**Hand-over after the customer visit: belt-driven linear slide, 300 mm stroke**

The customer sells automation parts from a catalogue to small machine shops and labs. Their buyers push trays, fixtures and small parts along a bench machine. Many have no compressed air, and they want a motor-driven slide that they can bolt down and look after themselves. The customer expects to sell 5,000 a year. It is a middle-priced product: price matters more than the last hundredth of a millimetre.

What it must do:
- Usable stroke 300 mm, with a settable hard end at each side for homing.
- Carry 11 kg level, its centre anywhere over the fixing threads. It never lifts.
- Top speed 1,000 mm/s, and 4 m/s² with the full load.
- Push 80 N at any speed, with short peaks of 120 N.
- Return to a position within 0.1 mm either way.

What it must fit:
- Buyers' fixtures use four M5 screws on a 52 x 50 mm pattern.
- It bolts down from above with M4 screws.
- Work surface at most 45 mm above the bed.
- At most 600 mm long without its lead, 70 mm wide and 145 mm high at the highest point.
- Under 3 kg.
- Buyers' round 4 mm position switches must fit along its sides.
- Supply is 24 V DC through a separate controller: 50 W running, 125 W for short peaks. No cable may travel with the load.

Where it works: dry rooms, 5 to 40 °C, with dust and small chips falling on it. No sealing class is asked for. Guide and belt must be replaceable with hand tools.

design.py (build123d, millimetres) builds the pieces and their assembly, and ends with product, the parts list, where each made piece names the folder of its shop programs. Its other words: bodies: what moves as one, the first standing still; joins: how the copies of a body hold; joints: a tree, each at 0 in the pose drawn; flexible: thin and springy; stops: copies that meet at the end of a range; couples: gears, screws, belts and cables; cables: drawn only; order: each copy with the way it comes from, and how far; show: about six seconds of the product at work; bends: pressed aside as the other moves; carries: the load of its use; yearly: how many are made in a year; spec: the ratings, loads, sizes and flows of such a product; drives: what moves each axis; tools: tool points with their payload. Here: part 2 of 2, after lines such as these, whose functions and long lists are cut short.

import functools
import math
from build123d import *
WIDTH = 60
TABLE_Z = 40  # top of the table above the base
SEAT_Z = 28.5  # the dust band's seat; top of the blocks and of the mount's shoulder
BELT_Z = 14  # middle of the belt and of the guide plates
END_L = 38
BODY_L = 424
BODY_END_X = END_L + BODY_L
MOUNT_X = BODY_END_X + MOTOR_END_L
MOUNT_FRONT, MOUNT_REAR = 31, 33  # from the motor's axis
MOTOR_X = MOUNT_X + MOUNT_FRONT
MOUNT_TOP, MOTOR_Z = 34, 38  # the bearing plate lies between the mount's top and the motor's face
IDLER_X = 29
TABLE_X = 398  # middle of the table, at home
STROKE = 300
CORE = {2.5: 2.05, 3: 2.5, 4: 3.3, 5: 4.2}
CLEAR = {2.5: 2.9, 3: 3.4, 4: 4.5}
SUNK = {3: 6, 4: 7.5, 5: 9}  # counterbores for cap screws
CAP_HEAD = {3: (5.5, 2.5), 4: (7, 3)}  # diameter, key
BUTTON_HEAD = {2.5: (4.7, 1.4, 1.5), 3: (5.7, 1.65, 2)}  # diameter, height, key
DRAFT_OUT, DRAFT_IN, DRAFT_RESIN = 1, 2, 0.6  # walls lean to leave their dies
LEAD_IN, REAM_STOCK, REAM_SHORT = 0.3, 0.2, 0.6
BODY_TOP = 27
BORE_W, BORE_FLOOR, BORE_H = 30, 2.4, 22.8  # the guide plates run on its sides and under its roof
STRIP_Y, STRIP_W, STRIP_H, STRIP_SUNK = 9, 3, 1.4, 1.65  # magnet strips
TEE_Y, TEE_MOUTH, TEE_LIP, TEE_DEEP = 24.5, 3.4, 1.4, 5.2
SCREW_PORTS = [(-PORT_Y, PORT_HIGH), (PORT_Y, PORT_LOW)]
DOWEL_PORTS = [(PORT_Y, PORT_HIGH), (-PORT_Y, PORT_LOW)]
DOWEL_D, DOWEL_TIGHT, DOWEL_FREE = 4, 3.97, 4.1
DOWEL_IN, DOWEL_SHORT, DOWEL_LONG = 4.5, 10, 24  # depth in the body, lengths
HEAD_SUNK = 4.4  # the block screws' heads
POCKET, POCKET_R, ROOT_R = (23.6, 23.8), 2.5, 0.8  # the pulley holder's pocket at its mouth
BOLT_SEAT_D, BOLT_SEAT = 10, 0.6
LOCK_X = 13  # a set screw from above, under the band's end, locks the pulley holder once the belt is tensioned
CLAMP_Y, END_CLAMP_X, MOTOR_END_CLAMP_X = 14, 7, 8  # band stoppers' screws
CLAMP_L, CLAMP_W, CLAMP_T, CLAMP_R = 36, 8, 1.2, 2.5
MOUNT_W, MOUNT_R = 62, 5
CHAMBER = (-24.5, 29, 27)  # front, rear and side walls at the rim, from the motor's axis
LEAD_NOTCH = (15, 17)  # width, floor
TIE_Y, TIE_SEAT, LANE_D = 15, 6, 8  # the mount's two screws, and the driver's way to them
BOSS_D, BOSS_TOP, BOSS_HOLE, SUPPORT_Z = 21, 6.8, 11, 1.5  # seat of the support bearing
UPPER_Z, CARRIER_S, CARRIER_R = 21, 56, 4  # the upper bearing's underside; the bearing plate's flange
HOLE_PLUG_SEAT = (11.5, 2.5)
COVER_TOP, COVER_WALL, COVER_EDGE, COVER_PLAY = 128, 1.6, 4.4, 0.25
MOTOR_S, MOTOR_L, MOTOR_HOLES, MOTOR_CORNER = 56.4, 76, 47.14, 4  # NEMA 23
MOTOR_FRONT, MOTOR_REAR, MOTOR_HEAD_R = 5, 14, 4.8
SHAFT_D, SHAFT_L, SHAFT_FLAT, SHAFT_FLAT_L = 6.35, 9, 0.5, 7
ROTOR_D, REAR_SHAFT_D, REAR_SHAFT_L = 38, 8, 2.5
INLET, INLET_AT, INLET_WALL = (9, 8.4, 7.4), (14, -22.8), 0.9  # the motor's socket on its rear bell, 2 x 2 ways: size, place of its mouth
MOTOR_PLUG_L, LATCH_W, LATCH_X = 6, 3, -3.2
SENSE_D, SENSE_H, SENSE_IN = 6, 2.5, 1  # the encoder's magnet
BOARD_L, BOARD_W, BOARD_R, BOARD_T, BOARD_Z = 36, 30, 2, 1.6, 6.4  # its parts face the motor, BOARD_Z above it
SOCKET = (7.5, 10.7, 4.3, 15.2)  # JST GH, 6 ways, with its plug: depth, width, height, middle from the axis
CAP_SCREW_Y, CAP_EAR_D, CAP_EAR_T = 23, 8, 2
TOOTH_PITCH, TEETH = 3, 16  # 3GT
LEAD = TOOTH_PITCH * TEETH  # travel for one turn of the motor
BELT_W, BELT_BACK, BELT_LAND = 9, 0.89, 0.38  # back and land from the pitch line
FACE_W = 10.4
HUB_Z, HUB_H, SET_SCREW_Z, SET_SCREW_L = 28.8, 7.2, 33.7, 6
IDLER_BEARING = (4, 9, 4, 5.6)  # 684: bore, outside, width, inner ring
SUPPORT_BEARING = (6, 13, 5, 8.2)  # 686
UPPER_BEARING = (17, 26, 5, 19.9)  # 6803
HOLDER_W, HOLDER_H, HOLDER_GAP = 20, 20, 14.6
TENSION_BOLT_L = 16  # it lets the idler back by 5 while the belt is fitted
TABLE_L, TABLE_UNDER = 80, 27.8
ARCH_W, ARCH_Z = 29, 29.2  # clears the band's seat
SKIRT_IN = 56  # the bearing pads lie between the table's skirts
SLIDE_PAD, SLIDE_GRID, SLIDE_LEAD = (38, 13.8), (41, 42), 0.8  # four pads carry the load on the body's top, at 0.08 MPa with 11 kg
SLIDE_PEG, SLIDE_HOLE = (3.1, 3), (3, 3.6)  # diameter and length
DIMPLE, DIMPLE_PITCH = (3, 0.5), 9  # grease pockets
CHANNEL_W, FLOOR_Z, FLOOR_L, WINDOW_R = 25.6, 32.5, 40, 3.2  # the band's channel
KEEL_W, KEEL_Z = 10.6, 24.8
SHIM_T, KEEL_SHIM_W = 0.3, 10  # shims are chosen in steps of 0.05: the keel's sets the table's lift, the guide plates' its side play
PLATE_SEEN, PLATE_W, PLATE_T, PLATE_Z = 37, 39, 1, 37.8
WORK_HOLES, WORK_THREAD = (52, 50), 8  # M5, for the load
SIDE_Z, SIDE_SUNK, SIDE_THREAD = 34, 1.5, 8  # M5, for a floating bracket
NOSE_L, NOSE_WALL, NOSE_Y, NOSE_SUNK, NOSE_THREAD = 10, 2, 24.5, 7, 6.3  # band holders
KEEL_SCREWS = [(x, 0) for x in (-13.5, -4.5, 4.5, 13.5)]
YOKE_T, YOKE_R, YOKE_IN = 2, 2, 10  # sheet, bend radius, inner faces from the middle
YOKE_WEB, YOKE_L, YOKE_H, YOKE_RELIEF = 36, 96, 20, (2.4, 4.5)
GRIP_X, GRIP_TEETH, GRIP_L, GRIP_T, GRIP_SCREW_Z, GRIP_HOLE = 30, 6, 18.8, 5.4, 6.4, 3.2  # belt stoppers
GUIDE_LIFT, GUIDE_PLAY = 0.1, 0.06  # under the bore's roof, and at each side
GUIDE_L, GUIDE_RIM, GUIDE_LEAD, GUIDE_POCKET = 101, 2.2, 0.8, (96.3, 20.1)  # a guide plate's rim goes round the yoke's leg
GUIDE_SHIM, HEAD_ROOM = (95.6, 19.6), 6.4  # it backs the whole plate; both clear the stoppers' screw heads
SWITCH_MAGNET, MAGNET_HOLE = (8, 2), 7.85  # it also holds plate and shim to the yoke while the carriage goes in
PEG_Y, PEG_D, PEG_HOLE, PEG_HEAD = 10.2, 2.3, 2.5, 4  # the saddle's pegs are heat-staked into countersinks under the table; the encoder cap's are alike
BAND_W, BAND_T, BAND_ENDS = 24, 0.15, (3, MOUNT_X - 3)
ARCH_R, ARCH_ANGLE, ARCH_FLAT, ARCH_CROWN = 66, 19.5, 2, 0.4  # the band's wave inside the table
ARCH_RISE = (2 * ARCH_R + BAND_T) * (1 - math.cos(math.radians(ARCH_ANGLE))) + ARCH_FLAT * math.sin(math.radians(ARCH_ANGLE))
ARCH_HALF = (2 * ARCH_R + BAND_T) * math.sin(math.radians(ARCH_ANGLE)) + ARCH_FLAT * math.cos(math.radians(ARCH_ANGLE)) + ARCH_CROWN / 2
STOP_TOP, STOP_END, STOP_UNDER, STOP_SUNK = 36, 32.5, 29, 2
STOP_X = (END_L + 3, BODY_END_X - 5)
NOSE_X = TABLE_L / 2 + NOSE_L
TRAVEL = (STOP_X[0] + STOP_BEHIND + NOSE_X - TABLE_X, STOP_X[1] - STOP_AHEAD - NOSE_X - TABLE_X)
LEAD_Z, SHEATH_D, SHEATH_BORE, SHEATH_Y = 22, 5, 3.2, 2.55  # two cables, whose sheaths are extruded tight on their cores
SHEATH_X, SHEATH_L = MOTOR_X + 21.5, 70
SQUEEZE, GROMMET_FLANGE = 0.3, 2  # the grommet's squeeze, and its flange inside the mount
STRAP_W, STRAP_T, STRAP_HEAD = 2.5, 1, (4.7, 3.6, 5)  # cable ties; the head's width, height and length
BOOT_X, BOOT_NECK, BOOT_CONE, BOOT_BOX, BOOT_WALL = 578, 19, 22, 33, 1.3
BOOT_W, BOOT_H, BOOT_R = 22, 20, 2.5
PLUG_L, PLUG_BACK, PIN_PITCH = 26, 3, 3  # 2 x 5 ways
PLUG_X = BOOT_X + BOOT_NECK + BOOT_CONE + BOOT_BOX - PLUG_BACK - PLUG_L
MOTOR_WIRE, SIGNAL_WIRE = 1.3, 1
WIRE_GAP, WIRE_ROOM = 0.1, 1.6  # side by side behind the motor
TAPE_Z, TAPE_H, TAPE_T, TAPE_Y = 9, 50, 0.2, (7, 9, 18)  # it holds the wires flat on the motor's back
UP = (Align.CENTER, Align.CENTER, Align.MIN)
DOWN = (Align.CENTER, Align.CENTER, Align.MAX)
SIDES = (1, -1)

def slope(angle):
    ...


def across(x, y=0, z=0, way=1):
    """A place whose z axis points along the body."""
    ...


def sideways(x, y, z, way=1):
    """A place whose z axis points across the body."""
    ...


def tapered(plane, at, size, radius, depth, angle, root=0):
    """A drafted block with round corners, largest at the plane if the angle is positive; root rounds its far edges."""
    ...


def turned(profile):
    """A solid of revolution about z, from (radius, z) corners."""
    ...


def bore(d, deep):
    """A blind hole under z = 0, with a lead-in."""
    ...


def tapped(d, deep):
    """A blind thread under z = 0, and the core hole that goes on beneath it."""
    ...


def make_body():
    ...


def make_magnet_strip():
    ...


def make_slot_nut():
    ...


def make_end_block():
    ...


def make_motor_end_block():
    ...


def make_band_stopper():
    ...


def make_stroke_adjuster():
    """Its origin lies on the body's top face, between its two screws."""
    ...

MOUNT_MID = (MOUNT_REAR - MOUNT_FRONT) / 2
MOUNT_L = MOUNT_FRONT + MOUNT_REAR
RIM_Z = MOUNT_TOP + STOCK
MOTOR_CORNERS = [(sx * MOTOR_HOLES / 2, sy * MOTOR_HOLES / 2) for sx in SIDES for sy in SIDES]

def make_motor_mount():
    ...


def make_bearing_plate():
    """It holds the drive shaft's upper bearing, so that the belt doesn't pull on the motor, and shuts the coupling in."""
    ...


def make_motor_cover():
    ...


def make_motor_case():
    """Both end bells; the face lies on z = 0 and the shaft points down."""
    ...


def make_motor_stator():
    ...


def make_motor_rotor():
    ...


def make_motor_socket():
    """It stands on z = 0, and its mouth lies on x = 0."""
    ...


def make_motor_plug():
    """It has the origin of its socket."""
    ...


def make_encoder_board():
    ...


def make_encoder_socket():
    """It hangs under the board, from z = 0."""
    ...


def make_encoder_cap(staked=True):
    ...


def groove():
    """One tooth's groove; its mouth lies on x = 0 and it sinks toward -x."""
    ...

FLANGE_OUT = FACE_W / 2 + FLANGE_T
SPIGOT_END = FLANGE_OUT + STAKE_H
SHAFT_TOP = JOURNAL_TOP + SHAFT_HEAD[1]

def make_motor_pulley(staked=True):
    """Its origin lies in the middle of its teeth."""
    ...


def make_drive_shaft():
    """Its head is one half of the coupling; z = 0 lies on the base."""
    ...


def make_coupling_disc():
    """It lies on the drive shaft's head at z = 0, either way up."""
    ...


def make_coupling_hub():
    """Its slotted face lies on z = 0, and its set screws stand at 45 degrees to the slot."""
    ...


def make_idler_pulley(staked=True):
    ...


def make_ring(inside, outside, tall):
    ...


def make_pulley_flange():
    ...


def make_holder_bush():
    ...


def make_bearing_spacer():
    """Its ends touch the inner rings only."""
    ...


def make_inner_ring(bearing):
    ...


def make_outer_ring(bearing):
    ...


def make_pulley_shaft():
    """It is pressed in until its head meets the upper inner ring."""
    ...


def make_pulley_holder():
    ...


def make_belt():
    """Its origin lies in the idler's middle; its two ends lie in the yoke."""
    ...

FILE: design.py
# ================================================================ carriage; z = 0 lies on the base
def table_section():
    with BuildSketch() as section:
        with Locations((0, TABLE_UNDER)):
            RectangleRounded(WIDTH, TABLE_Z - TABLE_UNDER, 0.5, align=(Align.CENTER, Align.MIN))
            Rectangle(SKIRT_IN, ARCH_Z - TABLE_UNDER, align=(Align.CENTER, Align.MIN), mode=Mode.SUBTRACT)
        with Locations((0, KEEL_Z)):
            Rectangle(KEEL_W, FLOOR_Z - KEEL_Z, align=(Align.CENTER, Align.MIN))
        with Locations((0, FLOOR_Z)):
            RectangleRounded(CHANNEL_W, TABLE_Z, 0.5, align=(Align.CENTER, Align.MIN), mode=Mode.SUBTRACT)
        with Locations((0, PLATE_Z)):  # grooves for the blanking plate
            Rectangle(PLATE_W + 0.4, PLATE_T + 0.2, align=(Align.CENTER, Align.MIN), mode=Mode.SUBTRACT)
            Rectangle(PLATE_SEEN, TABLE_Z, align=(Align.CENTER, Align.MIN), mode=Mode.SUBTRACT)
    return section.sketch


SLIDE_PLACES = [(sx * SLIDE_GRID[0] / 2, sy * SLIDE_GRID[1] / 2) for sx in SIDES for sy in SIDES]


def make_table():
    with BuildPart() as table:
        extrude(Plane.YZ * table_section(), amount=TABLE_L / 2, both=True)
        with BuildSketch():  # the band comes up through these windows
            with GridLocations(FLOOR_L + TABLE_L / 2, 0, 2, 1):
                RectangleRounded(TABLE_L / 2, CHANNEL_W - 0.2, WINDOW_R)
        extrude(amount=TABLE_Z, mode=Mode.SUBTRACT)
        with Locations((0, 0, TABLE_Z)):
            with GridLocations(*WORK_HOLES, 2, 2):
                CounterBoreHole(CORE[5] / 2, 2.5, WORK_THREAD)
        with Locations(*KEEL_SCREWS):
            Hole(2)
        with Locations(*[Location((0, side * PEG_Y, ARCH_Z), (180, 0, 0)) for side in SIDES]):
            CounterSinkHole(PEG_HOLE / 2, PEG_HEAD / 2, counter_sink_angle=90)
        with Locations(*[Location((x, y, ARCH_Z), (180, 0, 0)) for x, y in SLIDE_PLACES]):
            add(bore(*SLIDE_HOLE), mode=Mode.SUBTRACT)
        with Locations(*[sideways(0, side * WIDTH / 2, SIDE_Z, side) for side in SIDES]):
            Cylinder(SUNK[5] / 2, SIDE_SUNK, align=DOWN, mode=Mode.SUBTRACT)
            add(tapped(5, SIDE_SUNK + SIDE_THREAD), mode=Mode.SUBTRACT)
        with Locations(*[across(end * TABLE_L / 2, side * NOSE_Y, SIDE_Z, end) for end in SIDES for side in SIDES]):
            add(tapped(3, NOSE_THREAD), mode=Mode.SUBTRACT)
    return table.part


def make_bearing_pad():
    """It slides on its face at z = 0. Its peg takes the drag, and the table's skirt keeps it straight."""
    thick, peg = ARCH_Z - BODY_TOP, SLIDE_PEG[0] / 2
    with BuildPart() as pad:
        Box(*SLIDE_PAD, thick, align=UP)
        chamfer(pad.edges().group_by(Axis.Z)[0].filter_by(Axis.Y), SLIDE_LEAD)
        with GridLocations(DIMPLE_PITCH, 0, 4, 1):
            Cone(DIMPLE[0] / 2, DIMPLE[0] / 2 - DIMPLE[1], DIMPLE[1], align=UP, mode=Mode.SUBTRACT)
        with Locations((0, 0, thick)):
            Cylinder(peg, SLIDE_PEG[1], align=UP)
        chamfer(pad.edges().group_by(Axis.Z)[-1], LEAD_IN)
    return pad.part


def make_keel_shim():
    with BuildPart() as shim:
        with BuildSketch():
            RectangleRounded(YOKE_WEB, KEEL_SHIM_W, 1)
            with Locations(*KEEL_SCREWS):
                Circle(CLEAR[4] / 2, mode=Mode.SUBTRACT)
        extrude(amount=SHIM_T)
    return shim.part


def make_blanking_plate():
    with BuildPart() as plate:
        with BuildSketch():
            RectangleRounded(TABLE_L - 0.6, PLATE_W, 1)
        extrude(amount=PLATE_T)
    return plate.part


LIP_Z = SEAT_Z + BAND_T + 0.45


def band_holder_room():
    """What the mould's core takes out of a band holder, from the table's side."""
    deep = NOSE_L - NOSE_WALL
    with BuildPart() as room:
        add(tapered(Plane.YZ, (0, TABLE_Z - NOSE_WALL - 7.5), (CHANNEL_W + 2.6, 15), 1, deep, 1, 0.6))
        for side in SIDES:
            add(tapered(Plane.YZ, (side * (NOSE_Y - 6.7), SIDE_Z + 0.2), (3.8, 7.6), 1, deep, 1, 0.6))
    return room.part


def band_holder_lip():
    """The band's way under a band holder, which narrows to the lip."""
    with BuildPart() as way:
        for x, wide, top in ((0, ARCH_W, ARCH_Z + 0.5), (NOSE_L - NOSE_WALL, ARCH_W - 0.8, ARCH_Z), (NOSE_L - 1, ARCH_W - 0.9, LIP_Z + 0.03), (NOSE_L, ARCH_W - 1, LIP_Z)):
            with BuildSketch(Plane.YZ.offset(x)):
                with Locations((0, top)):
                    Rectangle(wide, 8 - x / 2, align=(Align.CENTER, Align.MAX))
        loft(ruled=True)
    return way.part


def make_band_holder():
    """The table's end cap: its lip lays the band down again. Its origin lies under the table's end face."""
    with BuildPart() as nose:
        add(tapered(Plane.YZ, (0, (TABLE_UNDER + TABLE_Z) / 2), (WIDTH, TABLE_Z - TABLE_UNDER), 1, NOSE_L, DRAFT_RESIN))
        chamfer(nose.faces().sort_by(Axis.X)[-1].edges(), 0.5)
        add(band_holder_lip(), mode=Mode.SUBTRACT)
        add(band_holder_room(), mode=Mode.SUBTRACT)
        for side in SIDES:  # two ribs find the table's channel
            add(tapered(Plane.YZ.offset(NOSE_L - 1), (side * (CHANNEL_W / 2 - 1.05), SIDE_Z + 0.5), (1.8, 4.2), 0.5, -NOSE_L - 1, DRAFT_RESIN))
        with Locations(*[across(NOSE_L, side * NOSE_Y, SIDE_Z) for side in SIDES]):
            Cone(SUNK[3] / 2, SUNK[3] / 2 + 0.1, NOSE_SUNK, align=DOWN, mode=Mode.SUBTRACT)
            Cone(CLEAR[3] / 2 - 0.1, CLEAR[3] / 2, NOSE_L, align=DOWN, mode=Mode.SUBTRACT)
    return nose.part


def make_band_saddle(staked=True):
    """It carries the band over the keel. Its origin lies on the channel's floor."""
    middle, peg, head, under = SEAT_Z + ARCH_RISE - ARCH_R - FLOOR_Z, PEG_D / 2, PEG_HEAD / 2, ARCH_Z - FLOOR_Z
    tip = under if staked else under - 0.85
    end = [(peg, under + head - peg), (head, under)] if staked else [(peg, tip + 0.3), (peg - 0.3, tip)]
    with BuildPart() as saddle:
        add(tapered(Plane.XY, (0, 0), (FLOOR_L, BAND_W), 1, 6, 1))
        with Locations(sideways(0, 0, middle)):
            Cylinder(ARCH_R - 0.05, WIDTH, mode=Mode.INTERSECT)
        with BuildPart(mode=Mode.SUBTRACT):  # two pockets keep its wall even
            for side in SIDES:
                add(tapered(Plane.XY, (0, side * 4.8), (FLOOR_L - 10, 8), 1, 6, 1))
            with Locations(sideways(0, 0, middle)):
                Cylinder(ARCH_R - 1.8, WIDTH, mode=Mode.INTERSECT)
        with GridLocations(0, 2 * PEG_Y, 1, 2):
            add(turned([(0, 0), (peg, 0), *end, (0, tip)]))
    return saddle.part


def make_dust_band():
    """It is flat as made and springs into this wave wherever the table stands. Its origin lies under the wave's crest."""
    with BuildPart() as band:
        with BuildSketch(Plane.XZ):
            with BuildLine():
                rise = JernArc((-ARCH_HALF, BAND_T / 2), (1, 0), ARCH_R + BAND_T / 2, ARCH_ANGLE)
                up = PolarLine(rise @ 1, ARCH_FLAT, ARCH_ANGLE)
                climb = JernArc(up @ 1, up % 1, ARCH_R + BAND_T / 2, -ARCH_ANGLE)
                crown = PolarLine(climb @ 1, ARCH_CROWN, 0)
                drop = JernArc(crown @ 1, crown % 1, ARCH_R + BAND_T / 2, -ARCH_ANGLE)
                down = PolarLine(drop @ 1, ARCH_FLAT, -ARCH_ANGLE)
                fall = JernArc(down @ 1, down % 1, ARCH_R + BAND_T / 2, ARCH_ANGLE)
                Line((BAND_ENDS[0] - TABLE_X, BAND_T / 2), rise @ 0)
                Line(fall @ 1, (BAND_ENDS[1] - TABLE_X, BAND_T / 2))
            trace(line_width=BAND_T)
        extrude(amount=BAND_W / 2, both=True)
    return band.part


YOKE_OUT, YOKE_TOP = YOKE_IN + YOKE_T, KEEL_Z - SHIM_T
GRIP_SCREWS = [(end * GRIP_X, BELT_Z + side * GRIP_SCREW_Z) for end in SIDES for side in SIDES]


def make_belt_holder():
    """The yoke: both runs of the belt pass between its legs."""
    foot = BELT_Z - YOKE_H / 2
    with BuildPart() as yoke:
        with BuildSketch(Plane.YZ):
            with Locations((0, YOKE_TOP)):
                RectangleRounded(2 * YOKE_OUT, 2 * YOKE_H, YOKE_R + YOKE_T, align=(Align.CENTER, Align.MAX))
            with Locations((0, YOKE_TOP - YOKE_T)):
                RectangleRounded(2 * YOKE_IN, 3 * YOKE_H, YOKE_R, align=(Align.CENTER, Align.MAX), mode=Mode.SUBTRACT)
            with Locations((0, BELT_Z)):
                Rectangle(WIDTH, WIDTH, align=(Align.CENTER, Align.MAX), mode=Mode.SUBTRACT)
        extrude(amount=YOKE_WEB / 2, both=True)
        with BuildSketch(Plane.XZ.offset(YOKE_IN), Plane.XZ.offset(-YOKE_OUT)):
            with Locations((0, BELT_Z)):
                RectangleRounded(YOKE_L, YOKE_H, 2)
            with Locations((0, foot + YOKE_H)):
                Rectangle(YOKE_WEB + 2 * YOKE_RELIEF[0], 2 * YOKE_RELIEF[1], mode=Mode.SUBTRACT)
            with Locations(*GRIP_SCREWS):
                Circle(GRIP_HOLE / 2, mode=Mode.SUBTRACT)
        extrude(amount=YOKE_T)
        with Locations(*KEEL_SCREWS):
            Hole(CLEAR[4] / 2)
    return yoke.part


def stopper_section():
    """The toothed profile; the belt's lands lie on y = 0."""
    with BuildSketch() as section:
        Rectangle(GRIP_L, GRIP_T, align=(Align.CENTER, Align.MIN))
        fillet(section.vertices().group_by(Axis.Y)[-1], 0.6)
        with GridLocations(TOOTH_PITCH, 0, GRIP_TEETH, 1):
            add(groove(), rotation=-90, mode=Mode.SUBTRACT)
    return section.sketch


def make_belt_stopper():
    with BuildPart() as stopper:
        extrude(stopper_section(), amount=YOKE_H / 2, both=True)
        with Locations(*[sideways(0, 0, side * GRIP_SCREW_Z) for side in SIDES]):
            Hole(1.5)
    return stopper.part


GUIDE_Y = YOKE_OUT + SHIM_T
GUIDE_T = BORE_W / 2 - GUIDE_PLAY - GUIDE_Y
GUIDE_H = 2 * (BORE_FLOOR + BORE_H - GUIDE_LIFT - BELT_Z)


def make_guide_plate():
    """A tray that lies on its shim at z = 0. Its back guides sideways; its upper rim lies between the leg's edge and the bore's roof, and holds the table down."""
    with BuildPart() as plate:
        with BuildSketch(Plane.XY.offset(-GUIDE_RIM)) as plan:
            Rectangle(GUIDE_L, GUIDE_H)
            chamfer(plan.vertices(), 1.2)
        extrude(amount=GUIDE_RIM + GUIDE_T)
        chamfer(plate.faces().sort_by(Axis.Z)[-1].edges(), GUIDE_LEAD)
        with BuildSketch():
            with Locations((0, YOKE_H / 2)):
                RectangleRounded(*GUIDE_POCKET, 1, align=(Align.CENTER, Align.MAX))
                Rectangle(YOKE_WEB + 2, GUIDE_H / 2)  # the yoke's bend passes here
        extrude(amount=-GUIDE_RIM, mode=Mode.SUBTRACT)
        with GridLocations(2 * GRIP_X, 2 * GRIP_SCREW_Z, 2, 2):
            Hole(HEAD_ROOM / 2)
        with Locations(Rot(180, 0, 0)):
            add(bore(MAGNET_HOLE, GUIDE_T), mode=Mode.SUBTRACT)
    return plate.part


NOTCH_Y, NOTCH_R = GRIP_SCREW_Z - HEAD_ROOM / 2, 3


def make_guide_shim():
    with BuildPart() as shim:
        with BuildSketch():
            RectangleRounded(*GUIDE_SHIM, 1)
            with GridLocations(2 * GRIP_X, 2 * NOTCH_Y + GUIDE_SHIM[1], 2, 2):
                RectangleRounded(HEAD_ROOM, GUIDE_SHIM[1], NOTCH_R, mode=Mode.SUBTRACT)
        extrude(amount=SHIM_T)
    return shim.part


# ================================================================ lead
GROMMET_IN = CHAMBER[1] - (RIM_Z - LEAD_NOTCH[1]) * slope(DRAFT_IN)  # the mount's rear wall, at the notch's floor


def make_grommet():
    """It drops into the mount's rear notch, and the cover squeezes it there. Its origin lies on the notch's floor, under the motor's axis."""
    tall = SEAT_Z - LEAD_NOTCH[1] + SQUEEZE
    half = LEAD_NOTCH[0] / 2 - (RIM_Z - SEAT_Z) * slope(DRAFT_IN) + SQUEEZE
    with BuildPart() as grommet:
        with BuildSketch(Plane.YZ.offset(GROMMET_IN)) as seat:
            Polygon((-half + tall * slope(DRAFT_IN), 0), (half - tall * slope(DRAFT_IN), 0), (half, tall), (-half, tall), align=None)
            fillet(seat.vertices().group_by(Axis.Y)[0], ROOT_R)
        extrude(amount=MOUNT_REAR - GROMMET_IN)
        with Locations((MOUNT_REAR + 0.6, 0, 0)):
            Box(1.2, LEAD_NOTCH[0] + 2, tall, align=UP)
        with Locations((GROMMET_IN - GROMMET_FLANGE / 2, 0, tall)):  # it takes the lead's pull to the wall
            Box(GROMMET_FLANGE, LEAD_NOTCH[0] + 5, tall, align=DOWN)
        with Locations((GROMMET_IN - GROMMET_FLANGE, 0, tall)):  # the wires come down over this step
            Box(GROMMET_FLANGE + 3, LEAD_NOTCH[0] - 2, 2, align=(Align.MIN, Align.CENTER, Align.MAX), mode=Mode.SUBTRACT)
        with BuildSketch(Plane.YZ):
            with Locations(*[(side * (SHEATH_Y - 0.1), LEAD_Z - LEAD_NOTCH[1]) for side in SIDES]):
                Circle(SHEATH_D / 2 - SQUEEZE)
            with Locations((0, LEAD_Z - LEAD_NOTCH[1])):
                Rectangle(2 * SHEATH_Y, 2)
        extrude(amount=MOUNT_L, mode=Mode.SUBTRACT)
    return grommet.part


NECK_W, NECK_H = 2 * SHEATH_Y + SHEATH_D - 0.2 + 2 * BOOT_WALL, SHEATH_D - 0.2 + 2 * BOOT_WALL


def boot_body(wall):
    """The connector cover along x from its neck, or, with its wall, the room in it."""
    rows = [(0, NECK_W - 0.2, NECK_H - 0.2, NECK_H / 2 - 0.3), (BOOT_NECK, NECK_W + 0.2, NECK_H + 0.2, NECK_H / 2 - 0.1),
            (BOOT_NECK + BOOT_CONE, BOOT_W - 0.3, BOOT_H - 0.3, BOOT_R), (BOOT_NECK + BOOT_CONE + BOOT_BOX, BOOT_W + 0.4, BOOT_H + 0.4, BOOT_R + 0.35)]
    with BuildPart() as shape:
        for x, wide, high, radius in rows:
            with BuildSketch(Plane.YZ.offset(x)):
                RectangleRounded(wide - 2 * wall, high - 2 * wall, radius - wall)
        loft(ruled=True)
    return shape.part


def make_connector_cover():
    with BuildPart() as boot:
        add(boot_body(0))
        add(boot_body(BOOT_WALL), mode=Mode.SUBTRACT)
    return boot.part


PLUG_WAYS = [((k - 2) * PIN_PITCH, side * PIN_PITCH / 2) for k in range(5) for side in SIDES]


def make_plug():
    """Its wires enter at x = 0."""
    wide, high = BOOT_W - 2 * BOOT_WALL + 0.3, BOOT_H - 2 * BOOT_WALL + 0.3
    with BuildPart() as plug:
        with BuildSketch(Plane.YZ):
            RectangleRounded(wide, high, BOOT_R - BOOT_WALL + 0.3)
        extrude(amount=PLUG_L)
        with BuildSketch(Plane.YZ.offset(PLUG_L)):
            RectangleRounded(wide - 2.4, high - 2.4, 0.6)
            with Locations((2 * PIN_PITCH, high / 2 - 1.5)):  # key
                Rectangle(1.5, 3, mode=Mode.SUBTRACT)
        extrude(amount=-PLUG_L / 2, mode=Mode.SUBTRACT)
        with Locations(*[across(PLUG_L / 2, y, z) for y, z in PLUG_WAYS]):
            Box(0.8, 0.8, 8, align=UP)
    return plug.part


def make_cable_tie(wide, high):
    """Drawn tight round a flat bundle, with its tail cut off; its head lies on the far side."""
    with BuildPart() as tie:
        with Locations((0, (wide + STRAP_HEAD[1]) / 2, -1)):
            Box(*STRAP_HEAD)
        fillet(tie.edges().filter_by(Axis.Y), 1)
        with BuildSketch(Plane.YZ):
            SlotOverall(wide + 2 * STRAP_T, high + 2 * STRAP_T)
            SlotOverall(wide, high, mode=Mode.SUBTRACT)
        extrude(amount=STRAP_W / 2, both=True)
    return tie.part


def make_wire_tape():
    """Stuck to the face at x = 0, over the wires."""
    over, down, end = TAPE_Y
    inside = [(0, -end), (0, -down), (WIRE_ROOM, -over), (WIRE_ROOM, over), (0, down), (0, end)]
    with BuildPart() as tape:
        with BuildSketch():
            Polygon(*[(x + TAPE_T, y) for x, y in inside], *inside[::-1], align=None)
        extrude(amount=TAPE_H)
    return tape.part


def make_hole_plug():
    """For a hole of 8 in a wall of 0.8 to 2.5: four fingers wedge behind the wall."""
    r, barb, ramp, deep = LANE_D / 2 - 0.05, LANE_D / 2 + 0.28, -3.1, -8
    with BuildPart() as plug:
        add(turned([(0, 0), (r - 1, 0), (r - 1, deep), (r - 0.5, deep), (barb, ramp), (r, -0.4), (r, 0), (5.5, 0), (5.5, 1.2), (3, 1.4), (0, 1.5)]))
        with Locations((0, 0, -0.8)):
            with PolarLocations(LANE_D / 2, 4):
                Box(LANE_D / 2, 1.3, -deep, align=DOWN, mode=Mode.SUBTRACT)
    return plug.part


# ================================================================ standard parts
def shank(d, length):
    return [(0, -length), (0.38 * d, -length), (d / 2, 0.12 * d - length), (d / 2, 0)]


def socketed(profile, top, key, deep):
    with BuildPart() as screw:
        add(turned(profile))
        with BuildSketch(Plane.XY.offset(top)):
            RegularPolygon(key / 2, 6, major_radius=False)
        extrude(amount=-deep, mode=Mode.SUBTRACT)
    return screw.part


def make_cap_screw(d, length):
    head, key = CAP_HEAD[d]
    return socketed(shank(d, length) + [(head / 2, 0), (head / 2, 0.9 * d), (head / 2 - 0.1 * d, d), (0, d)], d, key, 0.55 * d)


def make_button_screw(d, length):
    head, tall, key = BUTTON_HEAD[d]
    return socketed(shank(d, length) + [(head / 2, 0), (head / 2, 0.15 * tall), (0.44 * head, 0.5 * tall), (0.35 * head, 0.8 * tall), (0.22 * head, tall), (0, tall)], tall, key, 0.6 * tall)


def make_set_screw(length):
    return socketed(shank(3, length) + [(0, 0)], 0, 1.5, 1.5)


def make_tension_bolt():
    with BuildPart() as bolt:
        with BuildSketch():
            RegularPolygon(3.5, 6, major_radius=False)
        extrude(amount=2.8)
        add(turned([(0, 0), (4.1, 0), (4.1, 2.4), (3.4, 2.8), (0, 2.8)]), mode=Mode.INTERSECT)
        add(turned(shank(4, TENSION_BOLT_L) + [(0, 0)]))
    return bolt.part


def make_slug(d, length, edge):
    """A dowel or a disc magnet."""
    with BuildPart() as slug:
        Cylinder(d / 2, length, align=UP)
        chamfer(slug.edges().filter_by(GeomType.CIRCLE), edge)
    return slug.part


# ================================================================ wiring
MOTOR_TOP = MOTOR_Z + MOTOR_L
DROP_X = MOTOR_X + MOTOR_S / 2 + WIRE_ROOM / 2  # the wires run down between motor and cover


def wire(d, finish, start, y, lay, way):
    """A wire from its start down under the tape at y, round behind the bearing plate's boss, and through its sheath (at lay) to its way in the plug."""
    level = SEAT_Z + 2
    loop = (level - LEAD_Z - lay[1]) / 2
    path = start + [((DROP_X, y, MOTOR_Z + TAPE_Z + TAPE_H), (0, 0, -1)), ((DROP_X, y, level + 4), (0, 0, -1)), ((DROP_X - 4, y, level), (-1, 0, 0)), ((SHEATH_X, y, level), (-1, 0, 0)),
                    ((SHEATH_X - loop, (y + lay[0]) / 2, level - loop), (0, (lay[0] - y) / (2 * loop), -1)), ((SHEATH_X, lay[0], LEAD_Z + lay[1]), (1, 0, 0)),
                    ((SHEATH_X + SHEATH_L + 1, lay[0], LEAD_Z + lay[1]), (1, 0, 0)), ((PLUG_X, way[0], LEAD_Z + way[1]), (1, 0, 0))]
    return {"d": d, "finish": finish, "through": [["frame", list(at), list(heading)] for at, heading in path]}


def motor_wire(k, finish):
    row, side, pitch = k // 2 - 0.5, k % 2 - 0.5, MOTOR_WIRE + WIRE_GAP
    y, z = (k - 4) * pitch, MOTOR_TOP + INLET[2] / 2
    start = [((MOTOR_X + INLET_AT[0] + MOTOR_PLUG_L, INLET_AT[1] + side * PIN_PITCH, z + row * PIN_PITCH), (1, 0, 0)),
             ((DROP_X, INLET_AT[1] + 8, z + (k - 1.5) * pitch), (0, 1, 0)), ((DROP_X, y - 4, z - 7), (0, 0, -1))]
    return wire(MOTOR_WIRE, finish, start, y, (-SHEATH_Y + row * MOTOR_WIRE, side * MOTOR_WIRE), PLUG_WAYS[k])


def encoder_wire(number, finish):
    """The core on that pin of the socket. The board hangs face down, so pin 1 lies on the far side."""
    k = 6 - number
    pin, y, z = (k - 2.5) * 1.25, (k + 0.4) * (SIGNAL_WIRE + WIRE_GAP), MOTOR_TOP + BOARD_Z - SOCKET[2] / 2
    turn, ring = math.radians((150, 210, 90, 270, 30, 330)[k]), (SHEATH_BORE - WIRE_GAP - SIGNAL_WIRE) / 2
    start = [((MOTOR_X + SOCKET[3] + SOCKET[0] / 2, pin, z), (1, 0, 0)), ((DROP_X - 4, pin, z), (1, 0, 0)), ((DROP_X, pin + 0.4, z - 4), (0, 0.2, -1))]
    return wire(SIGNAL_WIRE, finish, start, y, (SHEATH_Y + ring * math.cos(turn), ring * math.sin(turn)), PLUG_WAYS[4 + k])


if __name__ == "__main__":
    table = Pos(TABLE_X, 0, 0)
    idler = Pos(IDLER_X, 0, BELT_Z)
    drive = Pos(MOTOR_X, 0, BELT_Z)
    mount = Pos(MOTOR_X, 0, 0)
    coupling = mount * Rot(0, 0, -45)
    motor = Pos(MOTOR_X, 0, MOTOR_Z)
    motor_top = Pos(MOTOR_X, 0, MOTOR_TOP)
    both_ways = [Rot(0, 0, 0), Rot(0, 0, 180)]
    clamps = [END_CLAMP_X, BODY_END_X + MOTOR_END_CLAMP_X]
    idler_rings = [idler * Pos(0, 0, z) for z in (-SPIGOT_END, SPIGOT_END - IDLER_BEARING[2])]
    stop_screws = [Pos(x, side * TEE_Y, 0) for x in STOP_X for side in SIDES]

    strip, flange, clamp, stop = make_magnet_strip(), make_pulley_flange(), make_band_stopper(), make_stroke_adjuster()
    nose, guide, stopper = make_band_holder(), make_guide_plate(), make_belt_stopper()
    inner_ring, outer_ring = make_inner_ring(IDLER_BEARING), make_outer_ring(IDLER_BEARING)
    pad, guide_shim, sheath = make_bearing_pad(), make_guide_shim(), make_ring(SHEATH_BORE, SHEATH_D, SHEATH_L)
    short_dowel, long_dowel, magnet = make_slug(DOWEL_D, DOWEL_SHORT, 0.4), make_slug(DOWEL_D, DOWEL_LONG, 0.4), make_slug(*SWITCH_MAGNET, 0.15)
    m4x45, m4x20, m4x16, m4x12, m4x8 = (make_cap_screw(4, length) for length in (45, 20, 16, 12, 8))
    m3x8, m3x6 = (make_cap_screw(3, length) for length in (8, 6))
    grip_screw, clamp_screw = make_button_screw(3, 8), make_button_screw(2.5, 6)
    set_screw, nut, hole_plug = make_set_screw(SET_SCREW_L), make_slot_nut(), make_hole_plug()

    assembly = Compound(children=[
        Pos(END_L, 0, 0) * make_body(),  # Body-1
        *[Pos(END_L + BODY_L / 2, side * STRIP_Y, SEAT_Z - STRIP_SUNK) * strip for side in SIDES],  # Magnet strip
        Pos(0, 0, 0) * make_end_block(),  # End block-1
        *[across(HEAD_SUNK, y, z, -1) * m4x45 for y, z in SCREW_PORTS],  # End block screw
        *[across(END_L + DOWEL_IN, y, z, -1) * short_dowel for y, z in DOWEL_PORTS],  # Short dowel
        Pos(BODY_END_X, 0, 0) * make_motor_end_block(),  # Motor end block-1
        *[across(MOUNT_X - HEAD_SUNK, y, z) * m4x20 for y, z in SCREW_PORTS],  # Motor block screw
        *[across(BODY_END_X - DOWEL_IN, y, z) * long_dowel for y, z in DOWEL_PORTS],  # Long dowel
        mount * make_motor_mount(),  # Motor mount-1
        *[across(MOUNT_X + TIE_SEAT, side * TIE_Y, BELT_Z) * m4x12 for side in SIDES],  # Mount screw
        *[across(MOTOR_X + MOUNT_REAR - HOLE_PLUG_SEAT[1], side * TIE_Y, BELT_Z) * hole_plug for side in SIDES],  # Hole plug
        mount * make_bearing_plate(),  # Bearing plate-1
        motor * make_motor_case(),  # Motor case-1
        motor * make_motor_stator(),  # Motor stator-1
        motor * make_motor_rotor(),  # Motor rotor-1
        motor_top * Pos(*INLET_AT) * make_motor_socket(),  # Motor socket-1
        motor_top * Pos(*INLET_AT) * make_motor_plug(),  # Motor plug-1
        motor * Pos(MOTOR_S / 2, 0, TAPE_Z) * make_wire_tape(),  # Wire tape-1
        *[motor * Pos(x, y, MOTOR_FRONT) * m4x16 for x, y in MOTOR_CORNERS],  # Motor screw
        motor_top * Pos(0, 0, REAR_SHAFT_L - SENSE_IN) * make_slug(SENSE_D, SENSE_H, 0.15),  # Encoder magnet-1
        motor_top * Pos(0, 0, BOARD_Z + BOARD_T) * Rot(180, 0, 0) * make_encoder_board(),  # Encoder board-1
        motor_top * Pos(SOCKET[3], 0, BOARD_Z) * make_encoder_socket(),  # Encoder socket-1
        motor_top * make_encoder_cap(),  # Encoder cap-1
        *[motor_top * Pos(0, side * CAP_SCREW_Y, CAP_EAR_T) * m3x6 for side in SIDES],  # Encoder cap screw
        Pos(MOTOR_X + MOUNT_MID, 0, SEAT_Z) * make_motor_cover(),  # Motor cover-1
        coupling * Pos(0, 0, HUB_Z) * make_coupling_hub(),  # Coupling hub-1
        mount * across(SHAFT_D / 2 - SHAFT_FLAT + SET_SCREW_L, 0, SET_SCREW_Z) * set_screw,  # Set screw-1
        mount * sideways(0, SHAFT_D / 2 + SET_SCREW_L, SET_SCREW_Z) * set_screw,  # Set screw-2
        coupling * Pos(0, 0, SHAFT_TOP) * make_coupling_disc(),  # Coupling disc-1
        coupling * make_drive_shaft(),  # Drive shaft-1
        drive * make_motor_pulley(),  # Motor pulley-1
        Pos(MOTOR_X, 0, UPPER_Z) * make_inner_ring(UPPER_BEARING),  # Upper bearing inner ring-1
        Pos(MOTOR_X, 0, UPPER_Z) * make_outer_ring(UPPER_BEARING),  # Upper bearing outer ring-1
        Pos(MOTOR_X, 0, SUPPORT_Z) * make_inner_ring(SUPPORT_BEARING),  # Support bearing inner ring-1
        Pos(MOTOR_X, 0, SUPPORT_Z) * make_outer_ring(SUPPORT_BEARING),  # Support bearing outer ring-1

        *[wheel * Pos(0, 0, z) * flange for wheel in (drive, idler) for z in (-FLANGE_OUT, FACE_W / 2)],  # Pulley flange
        idler * make_idler_pulley(),  # Idler pulley-1
        *[place * inner_ring for place in idler_rings],  # Idler bearing inner ring
        *[place * outer_ring for place in idler_rings],  # Idler bearing outer ring
        idler * Pos(0, 0, -HOLDER_H / 2) * make_holder_bush(),  # Holder bush-1
        idler * make_bearing_spacer(),  # Bearing spacer-1
        idler * make_pulley_shaft(),  # Pulley shaft-1
        idler * make_pulley_holder(),  # Pulley holder-1
        across(BOLT_SEAT, 0, BELT_Z, -1) * make_tension_bolt(),  # Tension bolt-1
        Pos(LOCK_X, 0, BELT_Z + HOLDER_H / 2 + 4) * make_set_screw(4),  # Lock screw-1
        idler * make_belt(),  # Belt-1
        table * make_table(),  # Table-1
        *[table * Pos(x, y, BODY_TOP) * pad for x, y in SLIDE_PLACES],  # Bearing pad
        table * Pos(0, 0, PLATE_Z) * make_blanking_plate(),  # Blanking plate-1
        table * Pos(0, 0, FLOOR_Z) * make_band_saddle(),  # Band saddle-1
        *[table * turn * Pos(TABLE_L / 2, 0, 0) * nose for turn in both_ways],  # Band holder
        *[table * turn * across(NOSE_X - NOSE_SUNK, side * NOSE_Y, SIDE_Z) * m3x8 for turn in both_ways for side in SIDES],  # Band holder screw
        table * Pos(0, 0, YOKE_TOP) * make_keel_shim(),  # Keel shim-1
        table * make_belt_holder(),  # Belt holder-1
        *[table * Pos(x, y, YOKE_TOP - YOKE_T) * Rot(180, 0, 0) * m4x8 for x, y in KEEL_SCREWS],  # Keel screw
        *[table * Pos(end * GRIP_X, BELT_BACK + BELT_LAND - YOKE_IN, BELT_Z) * stopper for end in SIDES],  # Belt stopper
        *[table * sideways(x, -YOKE_OUT, z, -1) * grip_screw for x, z in GRIP_SCREWS],  # Belt stopper screw
        *[table * turn * sideways(0, -GUIDE_Y, BELT_Z, -1) * guide for turn in both_ways],  # Guide plate
        *[table * turn * sideways(0, -YOKE_OUT, BELT_Z, -1) * guide_shim for turn in both_ways],  # Guide shim
        *[table * turn * sideways(0, -GUIDE_Y, BELT_Z, -1) * magnet for turn in both_ways],  # Switch magnet
        table * Pos(0, 0, SEAT_Z) * make_dust_band(),  # Dust band-1
        *[Pos(x, 0, SEAT_Z + BAND_T) * clamp for x in clamps],  # Band stopper
        *[Pos(x, side * CLAMP_Y, SEAT_Z + BAND_T + CLAMP_T) * clamp_screw for x in clamps for side in SIDES],  # Band stopper screw
        *[Pos(x, 0, BODY_TOP) * stop for x in STOP_X],  # Stroke adjuster
        *[place * Pos(0, 0, STOP_END - STOP_SUNK) * m3x8 for place in stop_screws],  # Adjuster screw
        *[place * Pos(0, 0, BODY_TOP - TEE_LIP) * nut for place in stop_screws],  # Slot nut
        Pos(MOTOR_X, 0, LEAD_NOTCH[1]) * make_grommet(),  # Grommet-1
        *[across(SHEATH_X, side * SHEATH_Y, LEAD_Z) * sheath for side in SIDES],  # Cable sheath
        Pos(BOOT_X, 0, LEAD_Z) * make_connector_cover(),  # Connector cover-1
        Pos(BOOT_X + 1 + STRAP_W / 2, 0, LEAD_Z) * make_cable_tie(NECK_W - 0.6, NECK_H - 0.6),  # Cable tie-1
        Pos(MOTOR_X + GROMMET_IN - GROMMET_FLANGE - STRAP_HEAD[0] / 2, 0, LEAD_Z) * make_cable_tie(2 * SHEATH_Y + SHEATH_D - 0.4, SHEATH_D - 0.4),  # Relief tie-1
        Pos(PLUG_X, 0, LEAD_Z) * make_plug(),  # Plug-1
    ])


def copies(name, *numbers):
    return [f"{name}-{n}" for n in numbers]


def made(name, material, finish, **more):
    return {name: {"folder": name.lower().replace(" ", "_"), "material": material, "finish": finish, **more}}


def put(*names, way=None, travel=30, **more):
    return {"put": list(names), **({"from": list(way), "travel": travel} if way else {}), **more}


X, Y, Z, BACK, NEAR, UNDER = (1, 0, 0), (0, 1, 0), (0, 0, 1), (-1, 0, 0), (0, -1, 0), (0, 0, -1)
# The motor's maker supplies it with both shaft ends short, the tapped rear bell and the socket. The shaft is non-magnetic, so the encoder's magnet gives 53 mT at the sensor.
MOTOR = "NEMA 23 stepper motor, 56 x 76, non-magnetic stainless D shaft 6.35 and rear shaft, 1.9 N m, 24 V 6.3 A, 0.22 ohm, 0.71 mH"
TIE = {"bought": "cable tie 2.5 x 100, nylon, 80 N", "material": "pa66", "finish": "black plastic", "grams": 0.3, "flexible": True}
PAINTED = "#7d8087 paint"

product = {
    "name": "Belt-driven low-profile electric slide, size 32, 300 mm stroke",
    "yearly": 5000,
    "pieces": {
        **made("Body", "aluminium 6063-T6", "aluminium"),
        **made("End block", "aluminium A380", PAINTED),
        **made("Motor end block", "aluminium A380", PAINTED),
        **made("Motor mount", "aluminium A380", PAINTED),
        **made("Bearing plate", "aluminium A380", "aluminium"),
        **made("Motor cover", "PC-ABS", "#e6e6e3 plastic"),
        **made("Encoder cap", "PBT-GF30", "black plastic", set=True),
        **made("Encoder board", "FR4", "green plastic"),
        **made("Motor pulley", "aluminium 6061-T6", "aluminium", set=True),
        **made("Drive shaft", "free-cutting steel 11SMnPb30", "blackened steel"),
        **made("Coupling disc", "acetal (POM)", "black plastic"),
        **made("Coupling hub", "free-cutting steel 11SMnPb30", "zinc steel"),
        **made("Idler pulley", "aluminium 6061-T6", "aluminium", set=True),
        **made("Pulley flange", "aluminium 5052-H32", "aluminium"),
        **made("Pulley shaft", "stainless steel 420", "ground steel"),
        **made("Holder bush", "brass C360", "brass"),
        **made("Bearing spacer", "brass C360", "brass"),
        **made("Pulley holder", "aluminium 6061-T6", "aluminium"),
        **made("Table", "aluminium 6063-T6", "aluminium"),
        **made("Blanking plate", "aluminium 5052-H32", "aluminium"),
        **made("Band saddle", "acetal (POM)", "white plastic", set=True),
        **made("Band holder", "acetal (POM)", "#dcdcda plastic"),
        **made("Belt holder", "mild steel S235", "zinc steel"),
        **made("Belt stopper", "aluminium 6063-T6", "aluminium"),
        # Pads and guide plates run in lithium grease, renewed every 1000 km. Their acetal is a bearing grade with PTFE
        **made("Bearing pad", "acetal (POM)", "white plastic"),
        **made("Guide plate", "acetal (POM)", "white plastic"),
        **made("Guide shim", "stainless steel 430", "stainless steel"),
        **made("Keel shim", "stainless steel 430", "stainless steel"),
        **made("Dust band", "stainless spring steel 301", "stainless steel", flexible=True),
        **made("Band stopper", "stainless steel 304", "stainless steel"),
        **made("Stroke adjuster", "aluminium 6061-T6", "aluminium"),
        **made("Slot nut", "mild steel S235", "zinc steel"),
        **made("Grommet", "rubber NBR", "black rubber"),
        **made("Connector cover", "TPE", "#2b2b2d plastic"),
        "Motor case": {"bought": MOTOR, "material": "die-cast aluminium", "finish": "aluminium", "grams": 150,
                       "threads": [{"male": False, "d": 3, "pitch": 0.5, "from": [0, side * CAP_SCREW_Y, MOTOR_L], "to": [0, side * CAP_SCREW_Y, MOTOR_L - 6]} for side in SIDES]},
        "Motor stator": {"bought": MOTOR, "material": "laminated steel", "finish": "black paint", "grams": 610},
        "Motor rotor": {"bought": MOTOR, "material": "laminated steel on a stainless steel 303 shaft", "finish": "ground steel", "grams": 290},
        "Motor socket": {"bought": MOTOR, "material": "PA6", "finish": "white plastic", "grams": 1},
        "Motor plug": {"bought": "keyed and latched plug, 4 crimped contacts at 3 mm, 8 A", "material": "PA6", "finish": "black plastic", "grams": 0.8},
        "Encoder magnet": {"bought": "diametrically magnetised disc magnet 6 x 2.5, N35H, nickel plated", "material": "NdFeB", "finish": "steel", "grams": 0.53},
        "Encoder socket": {"bought": "JST GH side-entry socket with its latched plug, 6 ways, 1 A", "material": "PA6", "finish": "white plastic", "grams": 0.4},
        "Belt": {"bought": "timing belt 3GT, round-tooth 3 mm, 9 wide, open, 966 long, glass cord, working tension 180 N", "material": "rubber", "finish": "black rubber", "grams": 19, "flexible": True},
        "Idler bearing inner ring": {"bought": "BEARING 684"},
        "Idler bearing outer ring": {"bought": "BEARING 684"},
        "Support bearing inner ring": {"bought": "BEARING 686"},
        "Support bearing outer ring": {"bought": "BEARING 686"},
        "Upper bearing inner ring": {"bought": "BEARING 6803"},
        "Upper bearing outer ring": {"bought": "BEARING 6803"},
        "Magnet strip": {"bought": "rubber-bonded ferrite magnet strip 3 x 1.4", "material": "bonded ferrite", "finish": "black rubber", "grams": 6.5},
        "Switch magnet": {"bought": "MAGNET 8x2"},
        "Short dowel": {"bought": "ISO2338 4x10"},
        "Long dowel": {"bought": "ISO2338 4x24"},
        # The screws in the carriage and in the coupling's hub, the tension bolt and the lock screw go in with medium thread locker.
        "End block screw": {"bought": "ISO4762 M4x45"},
        "Motor block screw": {"bought": "ISO4762 M4x20"},
        "Mount screw": {"bought": "ISO4762 M4x12"},
        "Motor screw": {"bought": "ISO4762 M4x16"},
        "Keel screw": {"bought": "ISO4762 M4x8"},
        "Band holder screw": {"bought": "ISO4762 M3x8"},
        "Adjuster screw": {"bought": "ISO4762 M3x8"},
        "Encoder cap screw": {"bought": "ISO4762 M3x6"},
        "Belt stopper screw": {"bought": "ISO7380 M3x8"},
        "Band stopper screw": {"bought": "ISO7380 M2.5x6"},
        "Tension bolt": {"bought": "ISO4017 M4x16"},
        "Set screw": {"bought": "ISO4026 M3x6"},
        "Lock screw": {"bought": "ISO4026 M3x4"},
        "Hole plug": {"bought": "hole plug 8 mm, flat head 11, panel 0.8 to 2.5", "material": "pa66", "finish": "grey plastic", "grams": 0.33},
        "Cable sheath": {"bought": "sheath of a 5 mm multicore cable, PVC for 105 C, tight on its cores", "material": "soft PVC", "finish": "#2b2b2d rubber", "grams": 1},
        "Wire tape": {"bought": "adhesive glass-cloth tape 50 wide, for 130 C", "material": "glass cloth", "finish": "white plastic", "grams": 0.5, "flexible": True},
        "Cable tie": TIE,
        "Relief tie": TIE,
        "Plug": {"bought": "keyed wire-to-wire plug, 10 crimped contacts at 3 mm, 8 A", "material": "PA6", "finish": "black plastic", "grams": 6},
    },
    "bodies": {
        "frame": ["Body-1"],
        "carriage": ["Table-1", "Blanking plate-1", "Band saddle-1", "Belt holder-1", *copies("Band holder", 1, 2), *copies("Band holder screw", 1, 2, 3, 4), *copies("Keel screw", 1, 2, 3, 4),
                     *copies("Belt stopper", 1, 2), *copies("Belt stopper screw", 1, 2, 3, 4), *copies("Guide plate", 1, 2), *copies("Guide shim", 1, 2), *copies("Switch magnet", 1, 2),
                     "Keel shim-1", *copies("Bearing pad", 1, 2, 3, 4)],
        "rotor": ["Motor rotor-1", "Encoder magnet-1", "Coupling hub-1", *copies("Set screw", 1, 2), "Coupling disc-1", "Drive shaft-1", "Motor pulley-1", *copies("Pulley flange", 1, 2),
                  "Support bearing inner ring-1", "Upper bearing inner ring-1"],
        "idler": ["Idler pulley-1", *copies("Pulley flange", 3, 4), *copies("Idler bearing outer ring", 1, 2)],
    },
    "joins": [
        *[[name, "Body-1", "glue"] for name in copies("Magnet strip", 1, 2)],
        *[[name, "Body-1", "press"] for name in copies("Short dowel", 1, 2) + copies("Long dowel", 1, 2)],
        *[["Motor pulley-1", name, "stake"] for name in copies("Pulley flange", 1, 2)],
        *[["Idler pulley-1", name, "stake"] for name in copies("Pulley flange", 3, 4)],
        *[[name, "Idler pulley-1", "press"] for name in copies("Idler bearing outer ring", 1, 2)],
        *[[name, "Motor mount-1", "snap"] for name in copies("Hole plug", 1, 2)],
        *[[f"Switch magnet-{n}", f"Guide plate-{n}", "press"] for n in (1, 2)],
        *[[f"Switch magnet-{n}", f"Guide shim-{n}", "magnet"] for n in (1, 2)],
        *[[name, "Table-1", "press"] for name in copies("Bearing pad", 1, 2, 3, 4)],
        *[[name, "Drive shaft-1", "press"] for name in ("Support bearing inner ring-1", "Upper bearing inner ring-1", "Motor pulley-1")],
        *[[name, "Pulley holder-1", "press"] for name in ("Pulley shaft-1", "Holder bush-1")],
        ["Upper bearing outer ring-1", "Bearing plate-1", "glue"],  # retaining compound
        ["Motor cover-1", "Motor mount-1", "snap"],
        ["Motor plug-1", "Motor socket-1", "snap"],
        ["Wire tape-1", "Motor stator-1", "glue"],
        ["Encoder cap-1", "Encoder board-1", "stake"],
        ["Band saddle-1", "Table-1", "stake"],
        ["Encoder magnet-1", "Motor rotor-1", "glue"],
        ["Encoder socket-1", "Encoder board-1", "solder"],
        *[[name, "Grommet-1", "press"] for name in copies("Cable sheath", 1, 2)],
        *[[name, "Connector cover-1", "clamp"] for name in copies("Cable sheath", 1, 2) + ["Cable tie-1"]],
        *[[name, "Relief tie-1", "clamp"] for name in copies("Cable sheath", 1, 2)],
        ["Plug-1", "Connector cover-1", "press"],
    ],
    "joints": [
        {"name": "stroke", "type": "slide", "on": "frame", "moves": "carriage", "at": [TABLE_X, 0, BELT_Z], "axis": X, "range": TRAVEL},
        {"name": "motor", "type": "hinge", "on": "frame", "moves": "rotor", "at": [MOTOR_X, 0, BELT_Z], "axis": Z},
        {"name": "idler", "type": "hinge", "on": "frame", "moves": "idler", "at": [IDLER_X, 0, BELT_Z], "axis": Z},
    ],
    # The controller homes against the adjusters at 48 mm/s, and then keeps its moves 2 or more inside them.
    "stops": [
        {"joint": "stroke", "at": TRAVEL[0], "between": ["Band holder-2", "Stroke adjuster-1"]},
        {"joint": "stroke", "at": TRAVEL[1], "between": ["Band holder-1", "Stroke adjuster-2"]},
    ],
    "couples": [
        {"follows": "motor", "drive": "stroke", "ratio": 360 / LEAD, "between": ["Motor pulley-1", "Belt stopper-1"], "belt": "Belt-1"},
        {"follows": "idler", "drive": "stroke", "ratio": 360 / LEAD, "between": ["Idler pulley-1", "Belt stopper-2"], "belt": "Belt-1"},
    ],
    "bends": [["Dust band-1", name] for name in ["Band saddle-1", *copies("Band holder", 1, 2)]],
    # On 24 V the motor can pull 175 N at 500 mm/s, 165 N at 700 and 128 N at 1000. The controller limits the pull to 120 N, 4.3 A at a stall, and the draw to 125 W.
    # The belt is set to 100 N a run by its note; its working tension is the pull that it may transmit (ISO 5295).
    # Its tight run carries 210 N at most, at the motor's end, and each idler bearing 110 N at a steady speed.
    # The table pinches against the adjusters, so the machine's builder guards the stroke.
    "drives": [{"joint": "stroke", "by": ["Motor stator-1", "Motor rotor-1"], "rated": 80, "peak": 120, "speed": 1000}],
    "tools": [{"on": "Table-1", "at": [TABLE_X, 0, TABLE_Z], "payload_kg": 11}],
    "carries": [{"on": ["Table-1"], "newtons": 108}],
    # The separate controller is left out, and so is the guard switch in the box, which is wired to the controller's stop input; all else reaches the controller through the plug.
    # 24 V, 50 W running and 125 W at peak, from its chopper driver: motor A, /A, B, /B, four thin-walled cores of 0.5 mm2 in the near sheath, to the motor's plug; the contacts bear 8 A.
    # The driver follows the encoder and gives only the current that the load needs, 6.3 A a phase at most, so the motor loses 9 W or less.
    # 5 V, 100 mA, from its encoder port: +5 V red, 0 V black, A green, /A white, B blue, /B grey, six cores in the far sheath, from pins 1 to 6 of the encoder board's socket to ways 10 to 5 of the plug.
    # There is no brake. When the guard switch opens the stop input, the controller brakes the table, and its timed relay cuts the 24 V after 0.3 s. Its supply has the fuse. No mains reaches the slide.
    "cables": [
        *[motor_wire(k, f"{colour} plastic") for k, colour in enumerate(("brown", "red", "orange", "yellow"))],
        *[encoder_wire(pin, f"{colour} plastic") for pin, colour in enumerate(("red", "black", "green", "white", "blue", "grey"), 1)],
    ],
    "order": [
        put("Body-1"),
        put(*copies("Magnet strip", 1, 2), way=Z),
        put(*copies("Slot nut", 1, 2), *copies("Short dowel", 1, 2), way=BACK),
        put(*copies("Slot nut", 3, 4), *copies("Long dowel", 1, 2), way=X),
        {"group": "wheel", "steps": [
            put("Idler pulley-1"),
            put("Pulley flange-3", way=UNDER), put("Pulley flange-4", way=Z),
            put("Idler bearing inner ring-1", "Idler bearing outer ring-1", way=UNDER), put("Bearing spacer-1", way=Z),
            put("Idler bearing inner ring-2", "Idler bearing outer ring-2", way=Z)]},
        {"group": "idler", "steps": [put("Pulley holder-1"), put("Holder bush-1", way=UNDER), put("@wheel", way=X), put("Pulley shaft-1", way=Z)]},
        {"group": "table", "steps": [
            put("Table-1"), put("Band saddle-1", way=Z), put(*copies("Bearing pad", 1, 2, 3, 4), "Keel shim-1", way=UNDER),
            put("Belt holder-1", way=UNDER), put(*copies("Keel screw", 1, 2, 3, 4), way=UNDER)]},
        *[{"group": f"guide {n}", "steps": [put(f"Guide plate-{n}"), put(f"Switch magnet-{n}", way=way), put(f"Guide shim-{n}", way=way)]} for n, way in ((1, Y), (2, NEAR))],
        {"group": "carriage", "steps": [
            put("@idler"), put("Belt-1", in_place="threaded"), put("End block-1", way=BACK, travel=40), put("Tension bolt-1", way=BACK),
            put("@table", way=Z), put(*copies("Belt stopper", 1, 2), way=UNDER), put(*copies("Belt stopper screw", 1, 2, 3, 4), way=NEAR),
            put("@guide 1", way=NEAR), put("@guide 2", way=Y)]},
        # One hand leads the table along the slot, which draws the belt after it; the other follows with the end block.
        put("@carriage", way=BACK, travel=MOTOR_X), put(*copies("End block screw", 1, 2), way=BACK, travel=50),
        put("Motor end block-1", way=X, travel=70), put(*copies("Motor block screw", 1, 2), way=X),
        put("Motor mount-1", way=X, travel=50), put(*copies("Mount screw", 1, 2), way=X, travel=80), put(*copies("Hole plug", 1, 2), way=X),
        {"group": "lead", "steps": [
            put("Grommet-1"), put("Cable sheath-1", way=X, travel=80), put("Cable sheath-2", way=X, travel=80), put("Relief tie-1", in_place="tied"),
            put("Connector cover-1", way=X), put("Plug-1", way=X, travel=40), put("Cable tie-1", in_place="tied")]},
        put("@lead", way=Z),  # its cores, with the motor's and the encoder's plugs crimped on, lie back over the grommet
        {"group": "pulley", "steps": [put("Motor pulley-1"), put("Pulley flange-1", way=UNDER), put("Pulley flange-2", way=Z)]},
        {"group": "spindle", "steps": [
            put("Drive shaft-1"), put("Upper bearing inner ring-1", "Upper bearing outer ring-1", way=UNDER), put("@pulley", way=UNDER),
            put("Support bearing inner ring-1", "Support bearing outer ring-1", way=UNDER)]},
        # With the idler let back, the belt's loop lies open on its three ribs. The mount is still open when the bolt draws it in between the flanges.
        put("@spindle", way=Z, travel=40), put("Bearing plate-1", way=Z), put("Coupling disc-1", way=Z),
        {"group": "motor", "steps": [
            put("Motor case-1", "Motor stator-1", "Motor rotor-1", "Motor socket-1"), put("Encoder magnet-1", way=Z),
            put("Coupling hub-1", way=UNDER), put("Set screw-1", way=X), put("Set screw-2", way=Y)]},
        put("@motor", way=Z, travel=40), put(*copies("Motor screw", 1, 2, 3, 4), way=Z, travel=90), put("Motor plug-1", way=X),
        put("Lock screw-1", way=Z),  # once the tension bolt has drawn the belt tight
        put("Dust band-1", way=Z), put("Blanking plate-1", way=BACK, travel=90),
        put("Band holder-1", path=[[4, 0, 0], [0, 0, 20]]), put("Band holder-2", path=[[-4, 0, 0], [0, 0, 20]]),
        put(*copies("Band holder screw", 1, 2), way=X), put(*copies("Band holder screw", 3, 4), way=BACK),
        put(*copies("Band stopper", 1, 2), way=Z), put(*copies("Band stopper screw", 1, 2, 3, 4), way=Z),
        put(*copies("Stroke adjuster", 1, 2), way=Z), put(*copies("Adjuster screw", 1, 2, 3, 4), way=Z),
        {"group": "board", "steps": [put("Encoder board-1"), put("Encoder socket-1", way=UNDER)]},
        {"group": "encoder", "steps": [put("Encoder cap-1"), put("@board", way=UNDER)]},
        put("@encoder", way=Z), put(*copies("Encoder cap screw", 1, 2), way=Z),
        put("Wire tape-1", way=X), put("Motor cover-1", way=Z, travel=110),
    ],
    "show": [
        {"move": {"stroke": -STROKE}, "seconds": 1.6},
        {"move": {"stroke": -STROKE * 2 / 3}, "seconds": 0.9},
        {"move": {"stroke": -STROKE / 3}, "seconds": 0.9},
        {"move": {"stroke": -STROKE / 2}, "seconds": 0.8},
        {"move": {"stroke": 0}, "seconds": 1.6},
    ],
    "spec": {
        "size": [None, MOUNT_W, COVER_TOP], "grams": 2500, "volts": 24, "watts": 50,
        "mates": [["Table-1", "M5"], ["Bearing plate-1", "NEMA 23"]],
        # The payload may stand anywhere over the table's threads; one that overhangs them rides on a guide of its own.
        "loads": [{"joint": "stroke", "newtons": 120}, {"on": "Table-1", "newtons": 108, "way": UNDER, "at": [TABLE_X, WORK_HOLES[1] / 2, TABLE_Z]}],
        "work": [{"drive": "stroke", "by": "motor", "out": "stroke", "travel": STROKE, "newtons": 20, "rated": 80}],
    },
}
